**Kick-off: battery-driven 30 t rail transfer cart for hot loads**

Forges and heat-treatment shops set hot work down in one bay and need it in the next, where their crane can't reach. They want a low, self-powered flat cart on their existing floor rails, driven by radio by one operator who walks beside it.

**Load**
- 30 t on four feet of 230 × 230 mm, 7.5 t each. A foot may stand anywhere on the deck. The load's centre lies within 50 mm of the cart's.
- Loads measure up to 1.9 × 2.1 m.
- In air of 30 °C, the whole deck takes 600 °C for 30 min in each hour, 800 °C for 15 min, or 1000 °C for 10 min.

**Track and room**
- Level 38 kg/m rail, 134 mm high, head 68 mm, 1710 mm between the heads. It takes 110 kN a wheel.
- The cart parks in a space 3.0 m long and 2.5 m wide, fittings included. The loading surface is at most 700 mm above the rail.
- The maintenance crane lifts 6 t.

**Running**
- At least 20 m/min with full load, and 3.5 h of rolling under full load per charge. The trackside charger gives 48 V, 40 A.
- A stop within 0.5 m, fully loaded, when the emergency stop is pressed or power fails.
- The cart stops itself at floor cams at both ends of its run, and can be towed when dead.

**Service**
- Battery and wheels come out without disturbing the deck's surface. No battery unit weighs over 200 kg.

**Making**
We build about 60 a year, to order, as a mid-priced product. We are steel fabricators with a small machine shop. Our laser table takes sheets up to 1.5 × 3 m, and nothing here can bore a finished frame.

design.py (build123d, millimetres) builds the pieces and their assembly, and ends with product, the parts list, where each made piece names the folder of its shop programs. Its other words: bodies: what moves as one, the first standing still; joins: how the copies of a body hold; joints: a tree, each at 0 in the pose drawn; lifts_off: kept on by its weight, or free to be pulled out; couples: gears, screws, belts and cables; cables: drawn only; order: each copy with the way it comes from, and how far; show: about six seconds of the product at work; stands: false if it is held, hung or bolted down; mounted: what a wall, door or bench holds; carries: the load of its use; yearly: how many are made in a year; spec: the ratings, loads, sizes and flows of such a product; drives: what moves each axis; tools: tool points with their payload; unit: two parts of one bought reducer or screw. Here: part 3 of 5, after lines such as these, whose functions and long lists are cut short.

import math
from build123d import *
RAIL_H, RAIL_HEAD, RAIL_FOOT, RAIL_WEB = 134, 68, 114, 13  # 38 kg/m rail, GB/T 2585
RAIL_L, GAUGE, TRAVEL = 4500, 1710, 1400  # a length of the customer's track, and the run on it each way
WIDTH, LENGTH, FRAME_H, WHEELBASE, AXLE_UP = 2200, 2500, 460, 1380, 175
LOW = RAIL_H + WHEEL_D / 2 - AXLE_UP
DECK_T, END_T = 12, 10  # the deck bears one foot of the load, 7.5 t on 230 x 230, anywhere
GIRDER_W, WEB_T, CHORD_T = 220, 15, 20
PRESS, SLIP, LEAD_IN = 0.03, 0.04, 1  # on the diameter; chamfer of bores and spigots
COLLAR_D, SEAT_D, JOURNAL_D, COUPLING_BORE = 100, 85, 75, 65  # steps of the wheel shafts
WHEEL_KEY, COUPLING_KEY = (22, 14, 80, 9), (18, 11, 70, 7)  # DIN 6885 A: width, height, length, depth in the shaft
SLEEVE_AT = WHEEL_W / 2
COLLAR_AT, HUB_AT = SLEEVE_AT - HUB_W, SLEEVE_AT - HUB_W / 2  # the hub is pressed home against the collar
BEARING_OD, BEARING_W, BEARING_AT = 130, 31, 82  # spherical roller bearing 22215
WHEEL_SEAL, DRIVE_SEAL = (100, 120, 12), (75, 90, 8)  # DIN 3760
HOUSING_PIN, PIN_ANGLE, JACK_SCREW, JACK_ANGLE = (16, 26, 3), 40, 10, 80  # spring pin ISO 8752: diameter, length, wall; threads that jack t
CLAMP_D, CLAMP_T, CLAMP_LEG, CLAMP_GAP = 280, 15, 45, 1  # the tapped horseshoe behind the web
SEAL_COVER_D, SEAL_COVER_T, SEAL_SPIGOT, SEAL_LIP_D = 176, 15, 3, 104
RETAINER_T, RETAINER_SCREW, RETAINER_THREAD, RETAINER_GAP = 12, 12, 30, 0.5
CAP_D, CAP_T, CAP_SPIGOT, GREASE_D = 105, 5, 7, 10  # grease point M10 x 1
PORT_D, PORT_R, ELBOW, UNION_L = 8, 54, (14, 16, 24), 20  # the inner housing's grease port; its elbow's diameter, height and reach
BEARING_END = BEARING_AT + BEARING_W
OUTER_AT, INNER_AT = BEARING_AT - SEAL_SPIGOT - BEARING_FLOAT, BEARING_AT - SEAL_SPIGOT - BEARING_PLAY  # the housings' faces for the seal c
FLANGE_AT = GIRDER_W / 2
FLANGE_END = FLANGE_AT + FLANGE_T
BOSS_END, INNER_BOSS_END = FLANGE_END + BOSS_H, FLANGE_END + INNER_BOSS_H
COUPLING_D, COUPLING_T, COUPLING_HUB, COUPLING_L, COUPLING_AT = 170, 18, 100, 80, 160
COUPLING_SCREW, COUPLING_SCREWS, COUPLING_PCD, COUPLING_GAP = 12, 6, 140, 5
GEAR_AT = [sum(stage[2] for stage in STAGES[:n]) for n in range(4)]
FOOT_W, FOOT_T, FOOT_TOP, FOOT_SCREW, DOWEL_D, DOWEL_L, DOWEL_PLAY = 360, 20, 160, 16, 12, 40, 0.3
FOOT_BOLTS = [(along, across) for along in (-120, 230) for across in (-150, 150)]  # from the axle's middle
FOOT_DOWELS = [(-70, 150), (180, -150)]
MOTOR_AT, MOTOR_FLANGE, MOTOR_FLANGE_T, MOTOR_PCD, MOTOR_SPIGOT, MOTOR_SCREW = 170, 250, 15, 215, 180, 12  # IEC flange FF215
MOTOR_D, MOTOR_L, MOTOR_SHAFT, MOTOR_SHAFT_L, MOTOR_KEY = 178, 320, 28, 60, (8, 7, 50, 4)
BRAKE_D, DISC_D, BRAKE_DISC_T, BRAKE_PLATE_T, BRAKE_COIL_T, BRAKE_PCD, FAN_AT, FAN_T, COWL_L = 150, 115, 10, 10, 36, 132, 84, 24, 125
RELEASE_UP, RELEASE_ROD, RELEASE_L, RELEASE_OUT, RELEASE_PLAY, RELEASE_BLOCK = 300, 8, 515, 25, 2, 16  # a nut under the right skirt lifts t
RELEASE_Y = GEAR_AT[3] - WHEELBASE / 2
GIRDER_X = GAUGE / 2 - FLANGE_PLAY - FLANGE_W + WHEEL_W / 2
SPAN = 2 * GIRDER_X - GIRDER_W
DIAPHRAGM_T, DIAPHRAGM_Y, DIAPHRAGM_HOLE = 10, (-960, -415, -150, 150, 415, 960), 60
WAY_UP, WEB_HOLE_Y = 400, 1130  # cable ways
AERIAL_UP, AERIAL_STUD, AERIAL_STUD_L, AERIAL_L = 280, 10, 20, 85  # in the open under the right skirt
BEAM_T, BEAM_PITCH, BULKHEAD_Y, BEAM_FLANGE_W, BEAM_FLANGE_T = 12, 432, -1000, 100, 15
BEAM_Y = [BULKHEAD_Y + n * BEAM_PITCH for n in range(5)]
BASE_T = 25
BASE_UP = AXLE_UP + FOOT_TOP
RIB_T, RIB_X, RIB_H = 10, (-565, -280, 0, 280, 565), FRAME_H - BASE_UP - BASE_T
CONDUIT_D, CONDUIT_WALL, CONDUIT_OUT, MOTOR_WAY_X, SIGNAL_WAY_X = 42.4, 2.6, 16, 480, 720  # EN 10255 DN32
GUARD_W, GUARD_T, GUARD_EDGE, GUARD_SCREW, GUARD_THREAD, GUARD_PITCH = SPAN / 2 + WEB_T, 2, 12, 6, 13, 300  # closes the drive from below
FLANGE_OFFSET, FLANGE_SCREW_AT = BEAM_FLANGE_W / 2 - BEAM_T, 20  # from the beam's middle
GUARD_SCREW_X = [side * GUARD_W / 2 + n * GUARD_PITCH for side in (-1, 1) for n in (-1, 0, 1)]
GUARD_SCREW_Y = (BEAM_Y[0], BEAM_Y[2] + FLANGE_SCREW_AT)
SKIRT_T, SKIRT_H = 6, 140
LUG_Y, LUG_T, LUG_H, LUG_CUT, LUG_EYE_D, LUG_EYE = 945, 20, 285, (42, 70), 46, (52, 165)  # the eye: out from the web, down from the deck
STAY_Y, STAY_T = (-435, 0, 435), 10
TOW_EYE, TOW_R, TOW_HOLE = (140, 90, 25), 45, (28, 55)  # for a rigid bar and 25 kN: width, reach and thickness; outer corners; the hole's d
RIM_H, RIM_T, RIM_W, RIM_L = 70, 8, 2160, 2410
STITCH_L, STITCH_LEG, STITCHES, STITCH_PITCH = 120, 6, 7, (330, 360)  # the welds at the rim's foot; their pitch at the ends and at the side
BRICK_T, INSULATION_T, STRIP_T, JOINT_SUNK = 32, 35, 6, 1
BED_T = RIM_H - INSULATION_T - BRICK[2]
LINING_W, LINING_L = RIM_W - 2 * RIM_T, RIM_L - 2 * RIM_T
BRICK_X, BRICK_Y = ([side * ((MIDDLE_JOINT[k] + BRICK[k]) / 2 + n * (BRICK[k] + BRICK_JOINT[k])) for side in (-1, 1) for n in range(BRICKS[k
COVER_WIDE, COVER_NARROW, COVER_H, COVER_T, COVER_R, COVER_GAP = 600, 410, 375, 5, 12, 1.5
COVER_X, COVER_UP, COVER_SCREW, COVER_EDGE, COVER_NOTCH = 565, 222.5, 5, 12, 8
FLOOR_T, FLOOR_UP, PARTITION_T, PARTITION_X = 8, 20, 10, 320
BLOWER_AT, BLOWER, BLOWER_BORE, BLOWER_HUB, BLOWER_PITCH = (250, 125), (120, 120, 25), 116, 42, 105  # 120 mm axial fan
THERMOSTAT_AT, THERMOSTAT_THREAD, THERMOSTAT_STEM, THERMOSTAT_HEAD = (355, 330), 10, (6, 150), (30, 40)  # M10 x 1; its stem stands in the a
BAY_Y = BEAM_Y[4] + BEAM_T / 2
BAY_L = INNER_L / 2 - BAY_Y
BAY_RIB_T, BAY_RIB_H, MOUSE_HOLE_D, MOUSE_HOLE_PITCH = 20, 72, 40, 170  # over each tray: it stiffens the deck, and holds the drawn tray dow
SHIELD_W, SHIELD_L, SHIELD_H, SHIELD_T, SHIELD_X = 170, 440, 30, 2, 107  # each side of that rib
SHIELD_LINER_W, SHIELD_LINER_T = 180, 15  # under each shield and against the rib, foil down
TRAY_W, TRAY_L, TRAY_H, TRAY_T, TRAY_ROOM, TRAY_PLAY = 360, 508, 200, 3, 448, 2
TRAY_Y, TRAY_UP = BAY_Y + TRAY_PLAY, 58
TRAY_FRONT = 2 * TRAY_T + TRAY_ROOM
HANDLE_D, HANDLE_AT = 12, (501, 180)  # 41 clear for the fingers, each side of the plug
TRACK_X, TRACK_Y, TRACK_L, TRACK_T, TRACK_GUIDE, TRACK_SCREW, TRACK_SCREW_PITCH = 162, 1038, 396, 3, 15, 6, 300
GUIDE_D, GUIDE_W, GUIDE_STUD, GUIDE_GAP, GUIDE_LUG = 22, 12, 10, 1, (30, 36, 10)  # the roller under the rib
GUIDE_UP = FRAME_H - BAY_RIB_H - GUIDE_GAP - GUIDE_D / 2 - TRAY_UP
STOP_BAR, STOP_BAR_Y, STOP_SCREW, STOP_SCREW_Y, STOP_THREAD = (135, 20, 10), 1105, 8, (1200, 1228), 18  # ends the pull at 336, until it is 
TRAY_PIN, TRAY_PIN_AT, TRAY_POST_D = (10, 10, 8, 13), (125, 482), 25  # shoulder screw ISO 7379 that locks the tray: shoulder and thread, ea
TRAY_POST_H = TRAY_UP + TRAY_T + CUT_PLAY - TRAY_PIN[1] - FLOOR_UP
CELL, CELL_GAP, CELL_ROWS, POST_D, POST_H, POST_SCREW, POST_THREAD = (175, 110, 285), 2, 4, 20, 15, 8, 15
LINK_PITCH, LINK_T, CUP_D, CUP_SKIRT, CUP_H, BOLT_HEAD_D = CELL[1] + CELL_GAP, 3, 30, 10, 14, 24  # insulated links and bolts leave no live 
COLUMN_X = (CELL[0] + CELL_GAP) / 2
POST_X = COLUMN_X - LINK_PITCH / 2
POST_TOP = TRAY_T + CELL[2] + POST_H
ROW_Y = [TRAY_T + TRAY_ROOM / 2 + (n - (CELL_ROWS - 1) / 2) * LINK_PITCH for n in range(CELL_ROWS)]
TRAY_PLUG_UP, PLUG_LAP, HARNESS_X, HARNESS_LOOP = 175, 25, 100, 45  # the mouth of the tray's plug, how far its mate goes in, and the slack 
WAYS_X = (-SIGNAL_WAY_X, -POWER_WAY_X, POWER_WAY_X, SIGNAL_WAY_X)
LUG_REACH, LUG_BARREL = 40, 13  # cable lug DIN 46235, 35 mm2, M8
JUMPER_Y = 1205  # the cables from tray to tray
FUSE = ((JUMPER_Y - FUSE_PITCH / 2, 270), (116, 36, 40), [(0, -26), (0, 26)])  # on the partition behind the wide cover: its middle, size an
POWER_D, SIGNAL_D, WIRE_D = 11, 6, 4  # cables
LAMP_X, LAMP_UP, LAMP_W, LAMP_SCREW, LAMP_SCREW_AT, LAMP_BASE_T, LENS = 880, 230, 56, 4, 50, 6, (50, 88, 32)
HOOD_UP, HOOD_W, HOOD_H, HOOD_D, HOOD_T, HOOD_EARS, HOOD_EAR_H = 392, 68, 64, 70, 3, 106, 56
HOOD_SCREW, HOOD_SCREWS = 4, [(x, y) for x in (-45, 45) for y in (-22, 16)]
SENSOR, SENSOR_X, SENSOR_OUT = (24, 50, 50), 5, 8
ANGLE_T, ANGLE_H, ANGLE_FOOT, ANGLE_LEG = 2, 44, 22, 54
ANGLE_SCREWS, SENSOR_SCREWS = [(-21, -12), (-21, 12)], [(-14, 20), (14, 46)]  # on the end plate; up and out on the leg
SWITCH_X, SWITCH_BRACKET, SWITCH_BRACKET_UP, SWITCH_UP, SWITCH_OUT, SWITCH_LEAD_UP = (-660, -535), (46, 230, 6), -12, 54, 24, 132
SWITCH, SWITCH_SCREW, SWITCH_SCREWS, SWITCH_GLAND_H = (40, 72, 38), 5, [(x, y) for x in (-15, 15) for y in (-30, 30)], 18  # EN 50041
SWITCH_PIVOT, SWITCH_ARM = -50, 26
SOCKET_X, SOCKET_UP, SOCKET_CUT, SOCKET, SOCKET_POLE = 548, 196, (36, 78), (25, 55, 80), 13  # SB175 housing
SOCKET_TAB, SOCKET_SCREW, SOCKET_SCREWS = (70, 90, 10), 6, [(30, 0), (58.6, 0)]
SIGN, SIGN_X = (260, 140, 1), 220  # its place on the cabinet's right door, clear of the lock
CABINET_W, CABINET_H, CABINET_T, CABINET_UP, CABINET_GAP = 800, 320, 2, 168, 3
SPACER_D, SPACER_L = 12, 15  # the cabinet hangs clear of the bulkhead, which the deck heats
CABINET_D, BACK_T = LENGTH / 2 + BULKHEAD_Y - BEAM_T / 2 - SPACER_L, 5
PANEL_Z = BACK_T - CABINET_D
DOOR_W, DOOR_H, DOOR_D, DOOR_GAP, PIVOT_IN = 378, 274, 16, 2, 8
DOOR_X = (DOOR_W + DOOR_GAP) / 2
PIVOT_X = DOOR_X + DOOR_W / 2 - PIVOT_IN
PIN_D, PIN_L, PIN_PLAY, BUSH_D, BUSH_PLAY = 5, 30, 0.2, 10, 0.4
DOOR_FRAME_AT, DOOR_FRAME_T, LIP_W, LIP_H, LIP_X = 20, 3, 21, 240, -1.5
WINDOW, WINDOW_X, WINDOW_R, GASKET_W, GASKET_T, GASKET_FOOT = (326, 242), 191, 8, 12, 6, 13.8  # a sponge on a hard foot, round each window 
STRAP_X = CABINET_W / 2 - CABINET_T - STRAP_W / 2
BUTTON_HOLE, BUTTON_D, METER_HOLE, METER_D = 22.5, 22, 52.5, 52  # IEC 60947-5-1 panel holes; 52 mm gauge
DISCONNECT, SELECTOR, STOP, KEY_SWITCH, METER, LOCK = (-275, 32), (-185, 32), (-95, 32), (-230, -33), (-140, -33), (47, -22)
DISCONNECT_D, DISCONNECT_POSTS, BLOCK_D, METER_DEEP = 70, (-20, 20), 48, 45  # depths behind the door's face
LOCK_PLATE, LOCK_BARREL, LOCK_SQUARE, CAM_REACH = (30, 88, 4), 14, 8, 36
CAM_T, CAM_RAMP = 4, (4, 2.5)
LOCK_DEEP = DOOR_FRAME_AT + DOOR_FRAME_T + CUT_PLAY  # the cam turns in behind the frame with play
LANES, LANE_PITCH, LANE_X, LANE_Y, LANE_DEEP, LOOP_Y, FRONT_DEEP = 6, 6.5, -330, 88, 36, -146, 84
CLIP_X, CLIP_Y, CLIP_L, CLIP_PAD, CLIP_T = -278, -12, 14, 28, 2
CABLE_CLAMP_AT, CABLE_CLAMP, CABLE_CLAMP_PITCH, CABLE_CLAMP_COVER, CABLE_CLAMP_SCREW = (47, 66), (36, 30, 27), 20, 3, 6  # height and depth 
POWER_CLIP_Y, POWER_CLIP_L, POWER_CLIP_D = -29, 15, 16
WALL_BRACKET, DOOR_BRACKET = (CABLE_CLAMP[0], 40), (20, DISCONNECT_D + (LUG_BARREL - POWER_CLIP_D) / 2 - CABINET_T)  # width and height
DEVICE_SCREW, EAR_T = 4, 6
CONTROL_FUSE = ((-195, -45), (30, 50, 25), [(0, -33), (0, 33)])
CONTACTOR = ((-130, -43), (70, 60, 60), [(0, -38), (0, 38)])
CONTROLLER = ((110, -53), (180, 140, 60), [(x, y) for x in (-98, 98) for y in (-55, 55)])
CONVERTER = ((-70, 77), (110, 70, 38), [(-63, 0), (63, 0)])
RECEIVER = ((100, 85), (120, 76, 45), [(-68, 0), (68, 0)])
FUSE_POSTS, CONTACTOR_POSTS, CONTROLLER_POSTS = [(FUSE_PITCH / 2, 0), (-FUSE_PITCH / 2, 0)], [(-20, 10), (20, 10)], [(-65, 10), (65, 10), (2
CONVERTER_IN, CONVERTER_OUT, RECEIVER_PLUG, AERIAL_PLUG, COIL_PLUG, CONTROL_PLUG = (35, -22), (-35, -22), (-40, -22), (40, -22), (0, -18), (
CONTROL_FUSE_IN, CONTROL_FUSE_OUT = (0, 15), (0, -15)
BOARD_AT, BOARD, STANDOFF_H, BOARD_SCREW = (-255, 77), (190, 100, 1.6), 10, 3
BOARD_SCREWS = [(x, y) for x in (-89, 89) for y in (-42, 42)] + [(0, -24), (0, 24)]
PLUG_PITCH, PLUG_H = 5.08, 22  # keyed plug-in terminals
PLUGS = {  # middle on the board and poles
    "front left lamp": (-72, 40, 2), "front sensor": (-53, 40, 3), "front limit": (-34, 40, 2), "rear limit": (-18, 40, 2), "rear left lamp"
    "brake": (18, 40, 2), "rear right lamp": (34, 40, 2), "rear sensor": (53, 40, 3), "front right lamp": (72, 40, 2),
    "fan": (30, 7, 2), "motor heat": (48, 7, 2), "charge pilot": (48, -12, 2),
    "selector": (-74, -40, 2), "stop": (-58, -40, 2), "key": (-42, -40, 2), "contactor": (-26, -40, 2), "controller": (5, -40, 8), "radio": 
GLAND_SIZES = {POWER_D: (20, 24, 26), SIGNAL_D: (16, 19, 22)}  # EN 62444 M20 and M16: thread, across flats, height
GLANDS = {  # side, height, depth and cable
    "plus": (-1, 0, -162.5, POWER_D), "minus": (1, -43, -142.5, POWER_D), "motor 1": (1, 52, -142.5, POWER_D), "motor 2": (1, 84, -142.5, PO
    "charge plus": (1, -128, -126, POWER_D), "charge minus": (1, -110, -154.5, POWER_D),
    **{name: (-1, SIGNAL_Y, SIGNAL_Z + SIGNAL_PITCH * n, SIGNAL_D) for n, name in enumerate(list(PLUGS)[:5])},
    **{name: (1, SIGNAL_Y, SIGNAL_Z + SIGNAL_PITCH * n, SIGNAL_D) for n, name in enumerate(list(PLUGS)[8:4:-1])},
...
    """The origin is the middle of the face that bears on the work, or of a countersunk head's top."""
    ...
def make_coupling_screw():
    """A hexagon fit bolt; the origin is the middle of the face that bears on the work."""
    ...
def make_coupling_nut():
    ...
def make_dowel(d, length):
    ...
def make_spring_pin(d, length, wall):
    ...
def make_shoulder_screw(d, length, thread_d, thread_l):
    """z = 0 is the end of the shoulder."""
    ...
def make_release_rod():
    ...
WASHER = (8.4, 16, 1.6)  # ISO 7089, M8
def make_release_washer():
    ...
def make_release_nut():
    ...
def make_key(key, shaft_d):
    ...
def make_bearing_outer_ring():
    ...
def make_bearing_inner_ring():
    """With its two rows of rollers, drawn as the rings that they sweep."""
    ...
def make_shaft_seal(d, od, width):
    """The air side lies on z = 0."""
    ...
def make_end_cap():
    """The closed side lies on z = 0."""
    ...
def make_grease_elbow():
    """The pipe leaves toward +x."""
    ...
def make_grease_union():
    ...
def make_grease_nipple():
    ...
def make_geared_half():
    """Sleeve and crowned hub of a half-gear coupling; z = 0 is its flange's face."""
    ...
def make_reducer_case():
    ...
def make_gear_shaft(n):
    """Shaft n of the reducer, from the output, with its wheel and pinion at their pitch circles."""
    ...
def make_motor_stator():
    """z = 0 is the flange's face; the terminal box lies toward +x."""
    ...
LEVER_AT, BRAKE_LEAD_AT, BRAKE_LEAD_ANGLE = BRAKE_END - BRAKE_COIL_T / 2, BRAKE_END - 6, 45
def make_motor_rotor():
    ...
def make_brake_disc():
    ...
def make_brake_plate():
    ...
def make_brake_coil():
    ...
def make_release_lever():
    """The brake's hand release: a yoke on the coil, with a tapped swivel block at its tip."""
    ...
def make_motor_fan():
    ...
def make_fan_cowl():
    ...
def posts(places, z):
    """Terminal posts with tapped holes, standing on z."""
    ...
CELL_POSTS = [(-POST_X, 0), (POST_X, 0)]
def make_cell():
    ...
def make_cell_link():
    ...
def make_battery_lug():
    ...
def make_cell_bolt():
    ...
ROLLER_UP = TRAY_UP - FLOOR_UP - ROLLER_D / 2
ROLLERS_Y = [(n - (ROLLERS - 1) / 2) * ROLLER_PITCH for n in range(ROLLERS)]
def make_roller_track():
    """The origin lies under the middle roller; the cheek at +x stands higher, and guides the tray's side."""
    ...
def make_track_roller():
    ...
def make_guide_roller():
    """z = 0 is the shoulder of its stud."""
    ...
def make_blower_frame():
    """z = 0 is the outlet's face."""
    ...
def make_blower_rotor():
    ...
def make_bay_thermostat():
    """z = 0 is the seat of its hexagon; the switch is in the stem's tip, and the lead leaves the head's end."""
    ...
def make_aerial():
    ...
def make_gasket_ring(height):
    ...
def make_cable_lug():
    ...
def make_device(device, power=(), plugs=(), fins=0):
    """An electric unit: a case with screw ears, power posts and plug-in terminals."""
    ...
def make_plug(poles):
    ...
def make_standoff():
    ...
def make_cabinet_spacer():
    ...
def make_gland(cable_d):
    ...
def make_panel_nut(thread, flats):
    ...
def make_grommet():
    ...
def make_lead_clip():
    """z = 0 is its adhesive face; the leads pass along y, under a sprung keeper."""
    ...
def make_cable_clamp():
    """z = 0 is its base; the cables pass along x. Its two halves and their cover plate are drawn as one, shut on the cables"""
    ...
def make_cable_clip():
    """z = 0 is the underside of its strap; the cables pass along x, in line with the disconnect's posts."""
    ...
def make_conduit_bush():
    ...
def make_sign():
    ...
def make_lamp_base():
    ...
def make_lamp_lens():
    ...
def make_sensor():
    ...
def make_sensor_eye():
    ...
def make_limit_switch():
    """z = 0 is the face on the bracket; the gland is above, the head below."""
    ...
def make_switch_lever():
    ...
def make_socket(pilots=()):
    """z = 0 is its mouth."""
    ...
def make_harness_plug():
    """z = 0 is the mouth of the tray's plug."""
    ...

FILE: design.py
STEM_D, STEM_L, BARREL_L = 12, 16, 14  # of the door's controls


def make_bezel(d, height, thread=BUTTON_D):
    """The collar of a door control, with the threaded barrel that passes the door."""
    with BuildPart() as bezel:
        Cylinder(d / 2, height, align=ON_BASE)
        chamfer(bezel.edges().group_by(Axis.Z)[-1], 1.5)
        Cylinder(thread / 2, BARREL_L, align=HANGING)
        if thread == BUTTON_D:
            with Locations((0, 0, height)):
                Hole(STEM_D / 2, STEM_L)
    return bezel.part


def make_mushroom(d, stem_d, stem, height):
    with BuildPart() as knob:
        with Locations((0, 0, stem)):
            Cylinder(d / 2, height, align=ON_BASE)
        fillet(knob.edges().group_by(Axis.Z)[-1], 0.6 * height)
        Cylinder(stem_d / 2, stem, align=ON_BASE)
        Cylinder(STEM_D / 2, STEM_L, align=HANGING)
    return knob.part


def make_selector_grip():
    with BuildPart() as grip:
        Cylinder(11.5, 4, align=ON_BASE)
        Box(7, 26, 15, align=ON_BASE)
        fillet(grip.edges().group_by(Axis.Z)[-1], 2)
        Cylinder(STEM_D / 2, STEM_L, align=HANGING)
    return grip.part


def make_switch_key():
    with BuildPart() as key:
        with BuildSketch(Plane.YZ):
            Rectangle(9, 12, align=UPRIGHT)
            with Locations((0, 18)):
                RectangleRounded(24, 22, 7)
            with Locations((0, 23)):
                Circle(2.5, mode=Mode.SUBTRACT)
        extrude(amount=2, both=True)
        Cylinder(STEM_D / 2, STEM_L, align=HANGING)
    return key.part


def make_contact_block(width, height, depth, power=(), thread=BUTTON_D):
    """What screws onto a control's barrel from behind; z = 0 is the door's face, and z points inward."""
    with BuildPart() as block:
        with Locations((0, 0, CABINET_T)):
            Cylinder(thread / 2 + 4, 16, align=ON_BASE)
            Cylinder(thread / 2, 13, align=ON_BASE, mode=Mode.SUBTRACT)
        with Locations((0, 0, depth)):
            Box(width, height, depth - CABINET_T - 16, align=HANGING)
        if power:
            posts(power, depth)
    return block.part


def make_lock_body():
    with BuildPart() as body:
        with BuildSketch():
            with Locations((0, -LOCK[1])):
                RectangleRounded(*LOCK_PLATE[:2], 10)
        extrude(amount=LOCK_PLATE[2])
        with BuildSketch(Plane.XY.offset(LOCK_PLATE[2])):
            with Locations((0, -LOCK[1])):
                RectangleRounded(LOCK_PLATE[0] - 9, LOCK_PLATE[1] - 12, 6)
        extrude(amount=-1.5, mode=Mode.SUBTRACT)
        Cylinder(BUTTON_D / 2, LOCK_DEEP - 0.2, align=HANGING)
        Hole(LOCK_BARREL / 2 + SLIP)
    return body.part


def make_lock_barrel():
    face = LOCK_PLATE[2] - 1.4
    with BuildPart() as barrel:
        with Locations((0, 0, face)):
            Cylinder(LOCK_BARREL / 2 + 1.5, 2, align=ON_BASE)
            Cylinder(LOCK_BARREL / 2, face + LOCK_DEEP, align=HANGING)
        Box(LOCK_SQUARE, LOCK_SQUARE, LOCK_DEEP + CAM_T, align=HANGING)
        with Locations((0, 0, face + 2)):
            Box(2, 9, 10, mode=Mode.SUBTRACT)
    return barrel.part


def make_lock_cam():
    with BuildPart() as cam:
        with BuildSketch():
            with Locations((-CAM_REACH / 2 + 5, 0)):
                SlotOverall(CAM_REACH + 10, 18)
        extrude(amount=-CAM_T)
        face = cam.faces().sort_by(Axis.Z)[-1]
        chamfer(face.edges(), *CAM_RAMP, reference=face)  # draws the door onto its gasket
        Box(LOCK_SQUARE, LOCK_SQUARE, CAM_T, align=HANGING, mode=Mode.SUBTRACT)
    return cam.part


# ======== Places
X, Y, Z = Vector(1, 0, 0), Vector(0, 1, 0), Vector(0, 0, 1)
FLIP = Rot(180, 0, 0)
SIDES = (Location(), Rot(0, 0, 180))


def point(x, y, up):
    return Vector(x, y, LOW + up)


def place(origin, z=Z, x=X):
    return Plane(origin, x_dir=x, z_dir=z).location


def across(y, t, x=0, up=0):
    """An upright plate of thickness t that runs across the cart."""
    return place(point(x, y + t / 2, up), -Y)


def along(x, t, y=0, up=0):
    return place(point(x - t / 2, y, up), X, Y)


def on_axis(x, y, side=1):
    return place(point(x, y, AXLE_UP), side * X, Z)


CONTROL_END, PANEL_END = ENDS = place(point(0, -LENGTH / 2, 0), -Y), place(point(0, LENGTH / 2, 0), Y, -X)
CABINET = CONTROL_END * Pos(0, CABINET_UP)
BACK = CABINET * Pos(0, 0, PANEL_Z)
BOARD_TOP = BACK * Pos(*BOARD_AT, STANDOFF_H + BOARD[2])
HOODS = [end * Pos(-LAMP_X, HOOD_UP) for end in ENDS]
LAMPS = [end * Pos(x, LAMP_UP) for end in ENDS for x in (-LAMP_X, LAMP_X)]
SWITCHES = [CONTROL_END * place((x, SWITCH_UP, SWITCH_OUT), -X, Z) for x in SWITCH_X]
SOCKET_AT = CONTROL_END * Pos(SOCKET_X, SOCKET_UP)
WHEELS = [on_axis(side * GIRDER_X, y, side) for y in (-WHEELBASE / 2, WHEELBASE / 2) for side in (1, -1)]  # driven right and left, idle right and left
BEARINGS = [wheel * turn for wheel in WHEELS for turn in (Location(), FLIP)]  # outer, then inner
INNER, COVER_FACES = BEARINGS[1::2], [bearing * Pos(0, 0, face) for bearing, face in zip(BEARINGS, 4 * [OUTER_AT, INNER_AT])]
OPEN = (1, 3)  # the two bearings through which the drive comes
SHUT = [bearing for n, bearing in enumerate(BEARINGS) if n not in OPEN]
ELBOWS = [bearing * Pos(PORT_R, 0, INNER_BOSS_END) for bearing in INNER]
OUTER_WEB_X = GIRDER_X + GIRDER_W / 2
GREASE_AT = [place(point(side * OUTER_WEB_X, y, up), side * X, Z) for y, up in GREASE_POINTS for side in (1, -1)]
RELEASE_AT, AERIAL_AT = (place(point(OUTER_WEB_X, y, up), X, Z) for y, up in ((RELEASE_Y, RELEASE_UP), (-WEB_HOLE_Y, AERIAL_UP)))
BLOWER_ON = place(point(BLOWER_AT[0], BAY_Y - BEAM_T, BLOWER_AT[1]), -Y)
THERMOSTAT_ON = place(point(THERMOSTAT_AT[0], BAY_Y - BEAM_T, THERMOSTAT_AT[1]), -Y)
UNDER_SHIELDS = [place(point(x, BAY_Y + BAY_L / 2, FRAME_H - SHIELD_H)) for x, _ in COVERS]
STITCH_AT = [side * turn * Pos((n - (STITCHES - 1) / 2) * pitch, half, LOW + FRAME_H + DECK_T)
             for turn, half, pitch in zip((Location(), Rot(0, 0, -90)), (RIM_L / 2, RIM_W / 2), STITCH_PITCH) for side in SIDES for n in range(STITCHES)]
JOINTS = [on_axis(side * x, -WHEELBASE / 2, side * way) for side in (1, -1) for x, way in ((OUTER_JOINT, 1), (INNER_JOINT, -1))]  # z points into the rigid half
REDUCER = place(point(0, -WHEELBASE / 2, AXLE_UP), X, Y)
MOTOR = on_axis(MOTOR_AT, RELEASE_Y)
BRAKE = MOTOR * Pos(0, 0, MOTOR_L)
CONDUIT_ENDS = [place(point(x, BEAM_Y[0] - CONDUIT_OUT, WAY_UP), -Y) for x in (*WAYS_X, MOTOR_WAY_X)]
CONDUIT_ENDS += [place(point(x, BEAM_Y[1 if x == MOTOR_WAY_X else 4] + CONDUIT_OUT, WAY_UP), Y) for x in (*WAYS_X, MOTOR_WAY_X)]
WALL_HOLES = [place(point(side * SPAN / 2, y, WAY_UP), -side * X, Y) for y in (-WEB_HOLE_Y, WEB_HOLE_Y) for side in (1, -1)]
WALL_HOLES += [place(point(side * (PARTITION_X - PARTITION_T / 2), JUMPER_Y, WAY_UP), -side * X, Y) for side in (1, -1)]
FUSE_AT = place(point(PARTITION_T / 2 - PARTITION_X, *FUSE[0]), X, Y)
LEADS = [[SENSOR_LEAD, (-LAMP_X, LAMP_UP), (LAMP_X, LAMP_UP), *more] for more in (SWITCH_LEADS, [])]
TRAYS = [place(point(x, TRAY_Y, TRAY_UP)) for x, _ in COVERS]
TRAY_POSTS = [tray * Pos(*TRAY_PIN_AT, FLOOR_UP - TRAY_UP) for tray in TRAYS]
TRACKS = [place(point(x, TRACK_Y, FLOOR_UP), Z, side * X) for x, side in TRACKS_X]
GUIDES = [tray * place((-GUIDE_W / 2 - GUIDE_GAP, TRAY_T + GUIDE_LUG[0] / 2, GUIDE_UP), X, Y) for tray in TRAYS]
TRAY_PLUG_Y = TRAY_FRONT + SOCKET_TAB[2] + SOCKET[0] / 2
TRAY_PLUGS = [tray * place((0, TRAY_PLUG_Y, TRAY_PLUG_UP), -Z, Y) for tray in TRAYS]  # mouth down; plus lies toward -x
TAB_ON_SOCKET = place((-SOCKET[0] / 2 - SOCKET_TAB[2], 0, -END_T), X, -Z)
SCREWS_ON_SOCKET = [place((SOCKET[0] / 2, y, -END_T - x), X, Y) for x, y in SOCKET_SCREWS]
LUG_SLANT = math.degrees(math.atan2(LINK_PITCH / 2 - SOCKET_POLE, TRAY_PLUG_Y - ROW_Y[-1]))
CELLS = [Pos(x, y, TRAY_T) * Rot(0, 0, 180 * ((row + (x > 0)) % 2 == (x > 0))) for x in (-COLUMN_X, COLUMN_X) for row, y in enumerate(ROW_Y)]
LINKS = [Pos(0, ROW_Y[0], POST_TOP)] + [Pos(side * (COLUMN_X + (-1) ** row * POST_X), y + LINK_PITCH / 2, POST_TOP) * Rot(0, 0, 90) for side in (-1, 1) for row, y in enumerate(ROW_Y[:-1])]
DOOR_PINS = [CABINET * place((x, side * CABINET_H / 2, -PIVOT_IN), -side * Y) for x in (-PIVOT_X, PIVOT_X) for side in (-1, 1)]
GLAND_AT = {name: CABINET * place((side * CABINET_W / 2, y, z), side * X, Y) for name, (side, y, z, _) in GLANDS.items()}


def behind(at):
    return CABINET * Pos(*at) * Rot(0, 180, 0)


CLIPS = [behind(at) * Pos(0, 0, CABINET_T) * Rot(0, 0, angle) for at, angle in (((LANE_X, CLIP_Y), 0), ((CLIP_X, LANE_Y), 90))]
WALL_CLAMP = CABINET * place((CABINET_T + WALL_BRACKET[1] - CABINET_W / 2, CABLE_CLAMP_AT[0], -CABLE_CLAMP_AT[1]), X, -Y)  # x points down, y to the back
DOOR_CLIP = CABINET * place((DISCONNECT[0], POWER_CLIP_Y, -CABINET_T - DOOR_BRACKET[1]), -Z, Y)


def post_on(device, at, angle=0, lift=0):
    return BACK * Pos(*device[0]) * Pos(*at, device[1][2] + POST_H + lift) * Rot(0, 0, angle)


POLES = (("plus", -1), ("minus", 1))
BATTERY_LUGS = {  # each on its post, x along the cable
    **{f"tray {n} {pole}": tray * Pos(side * LINK_PITCH / 2, ROW_Y[-1], POST_TOP) * Rot(0, 0, 90 + side * LUG_SLANT) for n, tray in enumerate(TRAYS, 1) for pole, side in POLES},
    **{f"fuse {way}": FUSE_AT * Pos(*at, FUSE[1][2] + POST_H) * Rot(0, 0, 90) for way, at in zip(("in", "out"), FUSE_POSTS)}}
LUGS = {
    "contactor in": post_on(CONTACTOR, CONTACTOR_POSTS[0], 90), "contactor out": post_on(CONTACTOR, CONTACTOR_POSTS[1]),
    "controller plus": post_on(CONTROLLER, CONTROLLER_POSTS[0], 180), "controller minus": post_on(CONTROLLER, CONTROLLER_POSTS[1]),
    "motor 1": post_on(CONTROLLER, CONTROLLER_POSTS[2]), "motor 2": post_on(CONTROLLER, CONTROLLER_POSTS[3], 90),
    "charge plus": post_on(CONTACTOR, CONTACTOR_POSTS[0], -90, LINK_T), "charge minus": post_on(CONTROLLER, CONTROLLER_POSTS[1], -70, LINK_T),
    **{f"disconnect {way}": behind(DISCONNECT) * Pos(x, 0, DISCONNECT_D) * Rot(0, 0, -90) for way, x in zip(("in", "out"), DISCONNECT_POSTS)}}
UNDER_LUGS = ("contactor in", "controller minus")
PANEL_POSTS = [lug * Pos(0, 0, LINK_T) for name, lug in LUGS.items() if name not in UNDER_LUGS]

if __name__ == "__main__":
    web, inner_web, top_chord, bottom_chord, diaphragm = make_girder_web(), make_inner_web(), make_top_chord(), make_bottom_chord(), make_diaphragm()
    beam, beam_flange, rib, conduit, partition, shield = make_cross_beam(), make_beam_flange(), make_deck_rib(), make_conduit(), make_partition(), make_heat_shield()
    skirt, stay, lifting_lug, deck, side_rim, end_rim = make_skirt(), make_skirt_stay(), make_lifting_lug(), make_deck_plate(), make_side_rim(), make_end_rim()
    narrow_frame, narrow_cover, switch_bracket = make_narrow_cover_frame(), make_narrow_cover(), make_switch_bracket()
    towing_eye, sign = make_towing_eye(), make_sign()
    rail, brick, side_strip, end_strip, shield_liner = make_rail(), make_brick(), make_side_strip(), make_end_strip(), make_shield_liner()
    wheel, drive_shaft, idle_shaft, sleeve, drive_sleeve = make_wheel(), make_drive_shaft(), make_idle_shaft(), make_seal_sleeve(), make_drive_sleeve()
    inner_housing, clamp_plate, housing_pin, end_cap, elbow, union = make_inner_housing(), make_clamp_plate(), make_spring_pin(*HOUSING_PIN), make_end_cap(), make_grease_elbow(), make_grease_union()
    housing, seal_cover, retainer, cap, nipple = make_bearing_housing(), make_seal_cover(), make_retainer(), make_hub_cap(), make_grease_nipple()
    outer_ring, inner_ring, wheel_seal, drive_seal = make_bearing_outer_ring(), make_bearing_inner_ring(), make_shaft_seal(*WHEEL_SEAL), make_shaft_seal(*DRIVE_SEAL)
    wheel_key, coupling_key = make_key(WHEEL_KEY, SEAT_D), make_key(COUPLING_KEY, COUPLING_BORE)
    coupling_hub, geared_half, floating_shaft, dowel = make_coupling_hub(), make_geared_half(), make_floating_shaft(), make_dowel(DOWEL_D, DOWEL_L)
    tray, tray_end, cell, link, cable_lug = make_tray(), make_tray_end(), make_cell(), make_cell_link(), make_cable_lug()
    tray_back, handle, guide_lug, guide_roller, stop_bar, tray_post = make_tray_back(), make_tray_handle(), make_guide_lug(), make_guide_roller(), make_stop_bar(), make_tray_post()
    track, roller, battery_lug, cell_bolt, tray_plug, harness_plug = make_roller_track(), make_track_roller(), make_battery_lug(), make_cell_bolt(), make_socket(), make_harness_plug()
    bay_rib, socket_tab, gasket_foot, gasket, stitch = make_bay_rib(), make_socket_tab(), make_gasket_ring(GASKET_FOOT), make_gasket_ring(GASKET_T), make_rim_weld()
    strap, spacer, bush, pin, standoff, grommet = make_cabinet_strap(), make_cabinet_spacer(), make_hinge_bush(), make_dowel(PIN_D, PIN_L), make_standoff(), make_grommet()
    plugs = {poles: make_plug(poles) for poles in (2, 3, 5, 8)}
    glands = {d: make_gland(d) for d in GLAND_SIZES}
    gland_nuts = {d: make_panel_nut(*size[:2]) for d, size in GLAND_SIZES.items()}
    lamp_base, lamp_lens, hood, angle, sensor, eye = make_lamp_base(), make_lamp_lens(), make_sensor_hood(), make_sensor_angle(), make_sensor(), make_sensor_eye()
    switch, lever, conduit_bush, release_nut, lead_clip = make_limit_switch(), make_switch_lever(), make_conduit_bush(), make_release_nut(), make_lead_clip()
    housing_screw, retainer_screw, seal_screw, inner_seal_screw = (make_screw("ISO10642", *size) for size in ((12, 45), (12, 40), (10, 60), (10, 70)))
    coupling_screw, coupling_nut = make_coupling_screw(), make_coupling_nut()
    cover_screw, motor_screw, foot_bolt, post_bolt = make_screw("ISO10642", 5, 10), make_screw("ISO4762", 12, 35), make_screw("ISO4017", 16, 45), make_screw("ISO4017", 8, 16)
    cabinet_screw, tray_screw, switch_screw, socket_screw = make_screw("ISO4762", 6, 40), make_shoulder_screw(*TRAY_PIN), make_screw("ISO4762", 5, 40), make_screw("ISO4762", 6, 35)
    pan_screw, lamp_screw, board_screw = make_screw("ISO7045", 4, 10), make_screw("ISO7045", 4, 16), make_screw("ISO7045", 3, 6)
    guard, guard_screw, stop_screw, blower_screw = make_drive_guard(), make_screw("ISO7380", 6, 12), make_screw("ISO4762", 8, 25), make_screw("ISO4762", 4, 35)
    deck_top = point(0, 0, FRAME_H + DECK_T)
    lining = deck_top + Z * INSULATION_T
    assembly = Compound(children=[
        *[side * Pos((GAUGE + RAIL_HEAD) / 2, 0) * rail for side in SIDES],  # Rail
        *[along(side * (OUTER_WEB_X - WEB_T / 2), WEB_T) * web for side in (1, -1)],  # Girder web
        *[along(side * (SPAN + WEB_T) / 2, WEB_T) * inner_web for side in (1, -1)],  # Inner web

        *[side * place(point(GIRDER_X, 0, FRAME_H - CHORD_T)) * top_chord for side in SIDES],  # Top chord
        *[side * place(point(GIRDER_X, 0, 0)) * bottom_chord for side in SIDES],  # Bottom chord
        *[side * across(y, DIAPHRAGM_T, GIRDER_X, CHORD_T) * diaphragm for side in SIDES for y in DIAPHRAGM_Y],  # Diaphragm
        across(BEAM_Y[0], BEAM_T) * make_bulkhead(),  # Bulkhead-1
        across(BEAM_Y[1], BEAM_T) * make_drive_beam(),  # Drive beam-1
        *[across(y, BEAM_T) * beam for y in BEAM_Y[2:4]],  # Cross beam
        *[place(point(0, y + FLANGE_OFFSET, 0)) * beam_flange for y in BEAM_Y[2:4]],  # Beam flange
        across(BEAM_Y[4], BEAM_T) * make_battery_beam(),  # Battery beam-1
        *[along(x, RIB_T, y + BEAM_PITCH / 2, FRAME_H - RIB_H) * rib for y in BEAM_Y[:-1] for x in RIB_X],  # Deck rib
        place(point(0, BEAM_Y[1], BASE_UP)) * make_reducer_base(),  # Reducer base-1
        *[place(point(x, BEAM_Y[0] - CONDUIT_OUT, WAY_UP), Y) * conduit for x in WAYS_X],  # Conduit
        place(point(MOTOR_WAY_X, BEAM_Y[0] - CONDUIT_OUT, WAY_UP), Y) * make_motor_conduit(),  # Motor conduit-1
        *[at * conduit_bush for at in CONDUIT_ENDS + WALL_HOLES],  # Conduit bush
        place(point(0, BAY_Y, FLOOR_UP - FLOOR_T)) * make_battery_floor(),  # Battery floor-1
        *[at * tray_post for at in TRAY_POSTS],  # Tray post
        *[along(side * PARTITION_X, PARTITION_T, BAY_Y, FLOOR_UP) * partition for side in (-1, 1)],  # Partition
        *[along(x, BAY_RIB_T, BAY_Y, FRAME_H - BAY_RIB_H) * bay_rib for x, _ in COVERS],  # Bay rib
        *[at * Pos(side * SHIELD_X, 0) * shield for at in UNDER_SHIELDS for side in (-1, 1)],  # Heat shield
        *[at * Pos(side * (BAY_RIB_T + SHIELD_LINER_W) / 2, 0, -SHIELD_LINER_T) * shield_liner for at in UNDER_SHIELDS for side in (-1, 1)],  # Shield liner
        CONTROL_END * Pos(0, 0, -END_T) * make_control_end_plate(),  # Control end plate-1
        PANEL_END * Pos(0, 0, -END_T) * make_panel_end_plate(),  # Panel end plate-1
        PANEL_END * Pos(0, COVER_UP, -END_T) * make_wide_cover_frame(),  # Wide cover frame-1
        *[PANEL_END * Pos(x, COVER_UP, -END_T) * narrow_frame for x in (-COVER_X, COVER_X)],  # Narrow cover frame
        *[CONTROL_END * place((x + SWITCH_BRACKET[2], SWITCH_BRACKET_UP, 0), -X, Z) * switch_bracket for x in SWITCH_X],  # Switch bracket
        SOCKET_AT * TAB_ON_SOCKET * socket_tab,  # Socket tab-1
        *[end * place((0, FRAME_H + (DECK_T + TOW_EYE[2]) / 2, 0), -Y) * towing_eye for end in ENDS],  # Towing eye
        *[side * across(y, LUG_T, OUTER_WEB_X, FRAME_H) * lifting_lug for side in SIDES for y in (-LUG_Y, LUG_Y)],  # Lifting lug
        *[side * across(y, STAY_T, OUTER_WEB_X, FRAME_H) * stay for side in SIDES for y in STAY_Y],  # Skirt stay
        *[side * along((WIDTH - SKIRT_T) / 2, SKIRT_T, 0, FRAME_H - SKIRT_H) * skirt for side in SIDES],  # Skirt
        *[side * place(point(WIDTH / 4, 0, FRAME_H)) * deck for side in SIDES],  # Deck plate
        *[side * along((RIM_W - RIM_T) / 2, RIM_T, 0, FRAME_H + DECK_T + RIM_H / 2) * side_rim for side in SIDES],  # Side rim
        *[side * across((RIM_L - RIM_T) / 2, RIM_T, 0, FRAME_H + DECK_T + RIM_H / 2) * end_rim for side in SIDES],  # End rim
        *[at * stitch for at in STITCH_AT],  # Rim weld
        Pos(deck_top) * make_insulation(),  # Insulation-1
        *[side * Pos(lining + X * (LINING_W - STRIP_T) / 2) * side_strip for side in SIDES],  # Side strip
        *[side * Pos(lining + Y * (LINING_L - STRIP_T) / 2) * end_strip for side in SIDES],  # End strip
        Pos(lining) * make_mortar(),  # Mortar-1
        *[Pos(lining + Vector(x, y, BED_T)) * brick for x in BRICK_X for y in BRICK_Y],  # Brick
        *[at * wheel for at in WHEELS],  # Wheel
        *[at * drive_shaft for at in WHEELS[:2]],  # Drive shaft
        *[at * idle_shaft for at in WHEELS[2:]],  # Idle shaft
        *[at * Pos(0, 0, HUB_AT) * wheel_key for at in WHEELS],  # Wheel key
        *[at * Pos(0, 0, SLEEVE_AT) * sleeve for at in BEARINGS],  # Seal sleeve
        *[at * housing for at in WHEELS],  # Bearing housing
        *[at * inner_housing for at in INNER],  # Inner housing
        *[at * Pos(0, 0, BEARING_AT) * outer_ring for at in BEARINGS],  # Bearing outer ring
        *[at * Pos(0, 0, BEARING_AT) * inner_ring for at in BEARINGS],  # Bearing inner ring
        *[at * Pos(0, 0, -SEAL_COVER_T) * seal_cover for at in COVER_FACES],  # Seal cover
        *[at * Pos(0, 0, -LEAD_IN) * FLIP * wheel_seal for at in COVER_FACES],  # Wheel seal
        *[at * Pos(*xy, FLANGE_END) * seal_screw for at in WHEELS for xy in SEAL_SCREW_RING],  # Seal screw
        *[at * Pos(*xy, INNER_BOSS_END) * inner_seal_screw for at in INNER for xy in SEAL_SCREW_RING],  # Inner seal screw
        *[at * Pos(0, 0, FLANGE_AT - WEB_T - CLAMP_T) * clamp_plate for at in BEARINGS],  # Clamp plate
        *[at * Pos(*xy, FLANGE_END) * housing_screw for at in BEARINGS for xy in HOUSING_SCREWS],  # Housing screw
        *[at * Pos(*xy, FLANGE_END) * housing_pin for at in BEARINGS for xy in HOUSING_PINS],  # Housing pin
        *[at * Pos(0, 0, BEARING_END) * retainer for at in SHUT],  # Retainer
        *[at * Pos(0, 0, BEARING_END + RETAINER_T) * retainer_screw for at in SHUT],  # Retainer screw
        *[at * Pos(0, 0, BOSS_END) * cap for at in WHEELS],  # Hub cap
        *[at * nipple for at in [wheel_at * Pos(0, 0, BOSS_END + CAP_T) for wheel_at in WHEELS] + GREASE_AT],  # Grease nipple
        *[at * elbow for at in ELBOWS],  # Grease elbow
        *[at * Pos(0, 0, -WEB_T) * FLIP * union for at in GREASE_AT],  # Grease union
        *[at * Pos(0, 0, BEARING_END) * drive_sleeve for at in INNER[:2]],  # Drive sleeve
        *[at * Pos(0, 0, INNER_BOSS_END) * FLIP * drive_seal for at in INNER[:2]],  # Drive seal
        *[at * Pos(0, 0, INNER_BOSS_END) * FLIP * end_cap for at in INNER[2:]],  # End cap
        *[at * coupling_hub for at in JOINTS],  # Coupling hub
        *[at * FLIP * geared_half for at in JOINTS],  # Geared half
        *[at * Pos(0, 0, z) * coupling_key for z in (COUPLING_L / 2, -COUPLING_GAP - COUPLING_L / 2) for at in JOINTS],  # Coupling key
        *[at * FLIP * Pos(*xy, COUPLING_T) * coupling_screw for at in JOINTS for xy in ring_of(COUPLING_PCD, COUPLING_SCREWS)],  # Coupling screw
        *[at * Pos(x, -y, COUPLING_T) * coupling_nut for at in JOINTS for x, y in ring_of(COUPLING_PCD, COUPLING_SCREWS)],  # Coupling nut
        *[on_axis(side * (INNER_JOINT + OUTER_JOINT) / 2, -WHEELBASE / 2) * floating_shaft for side in (1, -1)],  # Floating shaft
        REDUCER * make_reducer_case(),  # Reducer case-1
        on_axis(0, GEAR_AT[0] - WHEELBASE / 2) * make_gear_shaft(0),  # Reducer output-1
        on_axis(0, GEAR_AT[1] - WHEELBASE / 2) * make_gear_shaft(1),  # Reducer third shaft-1
        on_axis(0, GEAR_AT[2] - WHEELBASE / 2) * make_gear_shaft(2),  # Reducer second shaft-1
        on_axis(0, GEAR_AT[3] - WHEELBASE / 2) * make_gear_shaft(3),  # Reducer input-1
        *[REDUCER * place((x, FOOT_TOP - FOOT_T, z), -Y) * foot_bolt for x, z in FOOT_BOLTS],  # Foot bolt
        *[REDUCER * place((x, FOOT_TOP + BASE_T, z), -Y) * dowel for x, z in FOOT_DOWELS],  # Dowel
        MOTOR * make_motor_stator(),  # Motor stator-1
        MOTOR * make_motor_rotor(),  # Motor rotor-1
        MOTOR * Pos(0, 0, -MOTOR_SHAFT_L / 2) * make_key(MOTOR_KEY, MOTOR_SHAFT),  # Motor key-1
        BRAKE * make_brake_disc(),  # Brake disc-1
        BRAKE * Pos(0, 0, BRAKE_DISC_T) * make_brake_plate(),  # Brake plate-1
        BRAKE * make_brake_coil(),  # Brake coil-1
        BRAKE * Pos(0, 0, LEVER_AT) * make_release_lever(),  # Release lever-1
        RELEASE_AT * Pos(0, 0, RELEASE_OUT) * make_release_rod(),  # Release rod-1
        RELEASE_AT * Pos(0, 0, RELEASE_PLAY) * make_release_washer(),  # Release washer-1
        RELEASE_AT * Pos(0, 0, RELEASE_PLAY + WASHER[2]) * release_nut,  # Release nut-1
        BRAKE * Pos(RELEASE_UP - AXLE_UP, 0, LEVER_AT - RELEASE_BLOCK / 2) * FLIP * release_nut,  # Release nut-2
        BRAKE * Pos(0, 0, FAN_AT) * make_motor_fan(),  # Motor fan-1
        BRAKE * make_fan_cowl(),  # Fan cowl-1
        *[MOTOR * Pos(*xy, MOTOR_FLANGE_T) * motor_screw for xy in ring_of(MOTOR_PCD, 4, 45)],  # Motor screw
        *[place(point(side * GUARD_W / 2, sum(GUARD_SCREW_Y) / 2, -GUARD_T)) * guard for side in (-1, 1)],  # Drive guard
        *[place(point(x, y, -GUARD_T), -Z) * guard_screw for x in GUARD_SCREW_X for y in GUARD_SCREW_Y],  # Guard screw
        *[at * track for at in TRACKS],  # Roller track
        *[at * place((0, y, ROLLER_UP), X, Y) * roller for at in TRACKS for y in ROLLERS_Y],  # Track roller
        *[at * Pos(*xy, TRACK_T) * guard_screw for at in TRACKS for xy in TRACK_SCREWS],  # Track screw
        *[at * tray for at in TRAYS],  # Tray
        *[at * place((0, TRAY_T, TRAY_T), -Y) * tray_back for at in TRAYS],  # Tray back
        *[at * place((0, TRAY_FRONT, TRAY_T), -Y) * tray_end for at in TRAYS],  # Tray end
        *[at * place((0, *HANDLE_AT), X, Y) * handle for at in TRAYS],  # Tray handle
        *[at * Pos(0, 0, -GUIDE_LUG[2]) * guide_lug for at in GUIDES],  # Guide lug
        *[at * guide_roller for at in GUIDES],  # Guide roller
        *[at * TAB_ON_SOCKET * socket_tab for at in TRAY_PLUGS],  # Plug tab
        *[at * tray_plug for at in TRAY_PLUGS],  # Tray plug
        *[at * spot * socket_screw for at in TRAY_PLUGS for spot in SCREWS_ON_SOCKET],  # Plug screw
        *[at * harness_plug for at in TRAY_PLUGS],  # Harness plug
        *[at * spot * cell for at in TRAYS for spot in CELLS],  # Cell
        *[at * spot * link for at in TRAYS for spot in LINKS],  # Cell link
        *[at * battery_lug for at in BATTERY_LUGS.values()],  # Battery lug
        *[at * spot * Pos(*xy, CELL[2] + POST_H + LINK_T) * cell_bolt for at in TRAYS for spot in CELLS for xy in CELL_POSTS],  # Cell bolt
        *[BATTERY_LUGS[f"fuse {way}"] * Pos(0, 0, LINK_T) * cell_bolt for way in ("in", "out")],  # Fuse bolt
        *[at * Pos(0, 0, TRAY_POST_H) * tray_screw for at in TRAY_POSTS],  # Tray screw
        *[place(point(x, STOP_BAR_Y, FRAME_H - BAY_RIB_H), -Z, Y) * stop_bar for x, _ in COVERS],  # Stop bar
        *[place(point(x, y, FRAME_H - BAY_RIB_H - STOP_BAR[2]), -Z) * stop_screw for x, _ in COVERS for y in STOP_SCREW_Y],  # Stop screw
        BLOWER_ON * make_blower_frame(),  # Blower frame-1
        BLOWER_ON * make_blower_rotor(),  # Blower rotor-1
        *[BLOWER_ON * Pos(*xy, BLOWER[2]) * blower_screw for xy in BLOWER_SCREWS],  # Blower screw
        THERMOSTAT_ON * make_bay_thermostat(),  # Bay thermostat-1
        *[at * cable_lug for at in LUGS.values()],  # Cable lug
        *[at * post_bolt for at in PANEL_POSTS],  # Post bolt
        PANEL_END * Pos(0, COVER_UP, -COVER_T) * make_wide_cover(),  # Wide cover-1
        *[PANEL_END * Pos(x, COVER_UP, -COVER_T) * narrow_cover for x in (-COVER_X, COVER_X)],  # Narrow cover
        *[PANEL_END * Pos(x, COVER_UP) * Pos(*xy) * cover_screw for x, width in COVERS for xy in cover_screws(width)],  # Cover screw
        CABINET * make_cabinet_case(),  # Cabinet case-1
        CABINET * place((0, -CABINET_H / 2, -CABINET_T), Y) * make_cabinet_floor(),  # Cabinet floor-1
        CABINET * Pos(0, 0, -CABINET_T) * make_cabinet_front(),  # Cabinet front-1
        CABINET * Pos(0, 0, -DOOR_FRAME_AT - DOOR_FRAME_T) * make_door_frame(),  # Door frame-1
        *[CABINET * Pos(x, 0, -DOOR_FRAME_AT) * gasket_foot for x in (-WINDOW_X, WINDOW_X)],  # Door edging
        *[CABINET * Pos(x, 0, GASKET_FOOT - DOOR_FRAME_AT) * gasket for x in (-WINDOW_X, WINDOW_X)],  # Door gasket
        *[BACK * Pos(x, 0) * strap for x in (-STRAP_X, STRAP_X)],  # Cabinet strap
        *[at * Pos(0, 0, CABINET_T) * bush for at in DOOR_PINS],  # Hinge bush
        *[at * pin for at in DOOR_PINS],  # Hinge pin
        BACK * Pos(0, 0, -BACK_T) * make_back_panel(),  # Back panel-1
        *[BACK * Pos(*xy, -BACK_T) * FLIP * cover_screw for xy in BACK_SCREWS],  # Back screw
        *[BACK * Pos(*xy, -BACK_T - SPACER_L) * spacer for xy in CABINET_SCREWS],  # Cabinet spacer
        *[BACK * Pos(*xy, -BACK_T - SPACER_L - BEAM_T) * FLIP * cabinet_screw for xy in CABINET_SCREWS],  # Cabinet screw
        CABINET * place((0, CABINET_H / 2, -CABINET_D / 2), Y) * make_roof_liner(),  # Roof liner-1
        CABINET * Pos(-DOOR_X, 0) * make_left_door(),  # Left door-1
        CABINET * Pos(DOOR_X, 0) * make_right_door(),  # Right door-1
        CABINET * Pos(LIP_X, 0, -2 * CABINET_T) * make_door_lip(),  # Door lip-1
        *[at * lead_clip for at in CLIPS],  # Lead clip
        WALL_CLAMP * make_wall_bracket(),  # Wall bracket-1
        WALL_CLAMP * make_cable_clamp(),  # Cable clamp-1
        WALL_CLAMP * Pos(0, 0, CABLE_CLAMP[2] + CABLE_CLAMP_COVER) * socket_screw,  # Cable clamp screw-1
        DOOR_CLIP * make_door_bracket(),  # Door bracket-1
        DOOR_CLIP * make_cable_clip(),  # Cable clip-1
        DOOR_CLIP * Pos(0, 0, CLIP_T) * guard_screw,  # Clip screw with thread lock-1
        CABINET * Pos(*LOCK) * make_lock_body(),  # Lock body-1
        CABINET * Pos(*LOCK) * make_lock_barrel(),  # Lock barrel-1
        CABINET * Pos(*LOCK, -CABINET_T) * make_panel_nut(BUTTON_D, 27),  # Lock nut-1
        CABINET * Pos(*LOCK, -LOCK_DEEP) * make_lock_cam(),  # Lock cam-1
        *[at * sign for at in (CABINET * Pos(SIGN_X, 0), PANEL_END * Pos(0, COVER_UP))],  # Sign
        CABINET * Pos(*DISCONNECT) * make_bezel(32, 10),  # Disconnect collar-1
        CABINET * Pos(*DISCONNECT, 10) * make_mushroom(56, 16, 18, 18),  # Disconnect knob-1

        behind(DISCONNECT) * make_contact_block(68, 50, DISCONNECT_D - POST_H, [(x, 0) for x in DISCONNECT_POSTS]),  # Disconnect switch-1
        CABINET * Pos(*STOP) * make_bezel(30, 8),  # Stop button collar-1
        CABINET * Pos(*STOP, 8) * make_mushroom(40, 20, 5, 13),  # Stop button head-1
        behind(STOP) * make_contact_block(30, 38, BLOCK_D),  # Stop button contacts-1
        CABINET * Pos(*SELECTOR) * make_bezel(30, 8),  # Selector collar-1
        CABINET * Pos(*SELECTOR, 8) * make_selector_grip(),  # Selector grip-1
        behind(SELECTOR) * make_contact_block(30, 38, BLOCK_D),  # Selector contacts-1
        CABINET * Pos(*KEY_SWITCH) * make_bezel(30, 12),  # Key switch collar-1
        CABINET * Pos(*KEY_SWITCH, 12) * make_switch_key(),  # Key switch key-1
        behind(KEY_SWITCH) * make_contact_block(30, 38, BLOCK_D),  # Key switch contacts-1
        CABINET * Pos(*METER) * make_bezel(58, 5, METER_D),  # Charge meter face-1
        behind(METER) * make_contact_block(40, 40, METER_DEEP, thread=METER_D),  # Charge meter back-1
        FUSE_AT * make_device(FUSE, FUSE_POSTS),  # Main fuse-1
        *[FUSE_AT * Pos(*xy, EAR_T) * lamp_screw for xy in FUSE[2]],  # Fuse screw
        BACK * Pos(*CONTROL_FUSE[0]) * make_device(CONTROL_FUSE, plugs=[CONTROL_FUSE_IN, CONTROL_FUSE_OUT]),  # Control fuse-1
        BACK * Pos(*CONTACTOR[0]) * make_device(CONTACTOR, CONTACTOR_POSTS, [COIL_PLUG]),  # Contactor-1
        BACK * Pos(*CONTROLLER[0]) * make_device(CONTROLLER, CONTROLLER_POSTS, [CONTROL_PLUG], 9),  # Motor controller-1
        BACK * Pos(*CONVERTER[0]) * make_device(CONVERTER, plugs=[CONVERTER_IN, CONVERTER_OUT]),  # Converter-1
        BACK * Pos(*RECEIVER[0]) * make_device(RECEIVER, plugs=[RECEIVER_PLUG, AERIAL_PLUG]),  # Radio receiver-1
        AERIAL_AT * make_aerial(),  # Aerial-1
        *[BACK * Pos(*xy, EAR_T) * pan_screw for xy in DEVICE_SCREWS],  # Device screw
        *[BACK * Pos(*xy) * standoff for xy in STANDOFFS],  # Standoff
        BACK * Pos(*BOARD_AT, STANDOFF_H) * make_interlock_board(),  # Interlock board-1
        *[BOARD_TOP * Pos(*xy) * board_screw for xy in BOARD_SCREWS],  # Board screw
        *[BOARD_TOP * Pos(x, y) * plugs[2] for x, y, poles in PLUGS.values() if poles == 2],  # Two-pole plug
        *[BOARD_TOP * Pos(x, y) * plugs[3] for x, y, poles in PLUGS.values() if poles == 3],  # Three-pole plug
        BOARD_TOP * Pos(*PLUGS["controller"][:2]) * plugs[8],  # Eight-pole plug-1
        BOARD_TOP * Pos(*PLUGS["radio"][:2]) * plugs[5],  # Five-pole plug-1
        *[at * glands[POWER_D] for name, at in GLAND_AT.items() if GLANDS[name][3] == POWER_D],  # Power gland
        *[at * Pos(0, 0, -CABINET_T) * gland_nuts[POWER_D] for name, at in GLAND_AT.items() if GLANDS[name][3] == POWER_D],  # Power gland nut
        *[at * glands[SIGNAL_D] for name, at in GLAND_AT.items() if GLANDS[name][3] == SIGNAL_D],  # Signal gland
        *[at * Pos(0, 0, -CABINET_T) * gland_nuts[SIGNAL_D] for name, at in GLAND_AT.items() if GLANDS[name][3] == SIGNAL_D],  # Signal gland nut
        *[at * lamp_base for at in LAMPS],  # Lamp base
        *[at * Pos(0, 0, LAMP_BASE_T) * lamp_lens for at in LAMPS],  # Lamp lens
        *[end * Pos(*xy, LAMP_BASE_T) * lamp_screw for end in ENDS for xy in LAMP_SCREWS],  # Lamp screw
        *[at * hood for at in HOODS],  # Sensor hood
        *[at * Pos(*xy, HOOD_T) * pan_screw for at in HOODS for xy in HOOD_SCREWS],  # Hood screw
        *[at * angle for at in HOODS],  # Sensor angle
        *[at * Pos(*xy, ANGLE_T) * pan_screw for at in HOODS for xy in ANGLE_SCREWS],  # Angle screw
        *[at * Pos(SENSOR_X, 0) * sensor for at in HOODS],  # Obstacle sensor
        *[at * Pos(SENSOR_X, -SENSOR[1] / 4, SENSOR_OUT + SENSOR[2]) * eye for at in HOODS],  # Sensor eye
        *[at * place((ANGLE_X - ANGLE_T, y, z), -X, Y) * pan_screw for at in HOODS for y, z in SENSOR_SCREWS],  # Sensor screw
        *[end * Pos(*xy) * grommet for end, leads in zip(ENDS, LEADS) for xy in leads],  # Grommet
        *[at * switch for at in SWITCHES],  # Limit switch
        *[at * Pos(0, SWITCH_PIVOT, SWITCH[2] + 2) * lever for at in SWITCHES],  # Switch lever
        *[at * Pos(*xy, SWITCH[2] - 4) * switch_screw for at in SWITCHES for xy in SWITCH_SCREWS],  # Switch screw
        SOCKET_AT * make_socket(pilots=(-4, 4)),  # Charge socket-1
        *[SOCKET_AT * spot * socket_screw for spot in SCREWS_ON_SOCKET],  # Socket screw
    ])


# ======== Wiring
def on(where, x=0, y=0, z=0):
    return (where * Pos(x, y, z)).position


def cable(d, colour, *corners, on_door=0):
    """A cable along straight runs, rounded at each corner; its last points may ride on the left door."""
    ways = [(b - a).normalized() for a, b in zip(corners, corners[1:])]
    through = [(corners[0], ways[0])]
    for corner, before, after in zip(corners[1:], ways, ways[1:]):
        reach = 3.8 * d * math.tan(math.radians(before.get_angle(after)) / 2)
        through += [(corner - before * reach, before), (corner + after * reach, after)] if reach > 0.1 else [(corner, after)]
    through.append((corners[-1], ways[-1]))
    bodies = ["cart"] * (len(through) - on_door) + ["left door"] * on_door
    return {"d": d, "finish": colour if " " in colour else f"{colour} rubber", "through": [[body, [round(v, 2) for v in at], [round(v, 3) for v in way]] for body, (at, way) in zip(bodies, through)]}


def lug(name, out=0):
    return on((LUGS | BATTERY_LUGS)[name], LUG_REACH + out, 0, LUG_BARREL / 2)


def gland(name, out=0):
    return on(GLAND_AT[name], z=out)


def plug(name, depth=None):
    """The wire entry of a plug on the board, or the point over it at a depth behind the cabinet's front."""
    x, y, _ = PLUGS[name]
    return on(BOARD_TOP, x, y, PLUG_H) if depth is None else on(CABINET, BOARD_AT[0] + x, BOARD_AT[1] + y, depth)


def terminal(device, at, out=0):
    return on(BACK, device[0][0] + at[0], device[0][1] + at[1], device[1][2] + 8 + out)


def at_x(corner, x):
    return Vector(x, corner.Y, corner.Z)


def at_y(corner, y):
    return Vector(corner.X, y, corner.Z)


def at_up(corner, up):
    return point(corner.X, corner.Y, up)


def at_cabinet_y(corner, y):
    return at_up(corner, CABINET_UP + y)


def out_of_cabinet(name):
    return plug(name), plug(name, GLANDS[name][2]), gland(name, -50), gland(name)


def into_girder(side, y, shift, end, lead):
    """Through the inner web into the girder's end, and out to a fitting on the end plate."""
    fitting = on(end, *lead)
    inside = point(fitting.X, y + shift, WAY_UP)
    drop = [Vector(inside.X, inside.Y, fitting.Z)] if lead[1] < WAY_UP - 50 else []
    last = [on(end, *lead, LAMP_BASE_T if drop else SENSOR_OUT)]
    return [point(side * (SIGNAL_WAY_X + 30), y + shift, WAY_UP), inside, *drop, *last]


def front_lead(name, side, shift, lead):
    way = into_girder(side, -WEB_HOLE_Y, shift, CONTROL_END, lead)
    return cable(SIGNAL_D, "black", *out_of_cabinet(name), gland(name, 60), at_x(way[0], side * (SIGNAL_WAY_X - 60)), *way[1:])


def rear_lead(name, side, shift, lead):
    x = side * SIGNAL_WAY_X + shift
    turn = at_x(gland(name), x)
    return cable(SIGNAL_D, "black", *out_of_cabinet(name), turn, at_up(turn, WAY_UP), point(x, 0, WAY_UP), point(x, WEB_HOLE_Y + shift * -side, WAY_UP), *into_girder(side, WEB_HOLE_Y, shift * -side, PANEL_END, lead)[1:])


def limit_lead(name, n):
    loop = on(CONTROL_END, *SWITCH_LEADS[n], SWITCH_OUT)
    turn = at_x(gland(name), loop.X)
    return cable(SIGNAL_D, "black", *out_of_cabinet(name), turn, at_y(loop, turn.Y), loop, on(SWITCHES[n], 0, SWITCH[1] / 2 + SWITCH_GLAND_H, SWITCH[2] / 2))
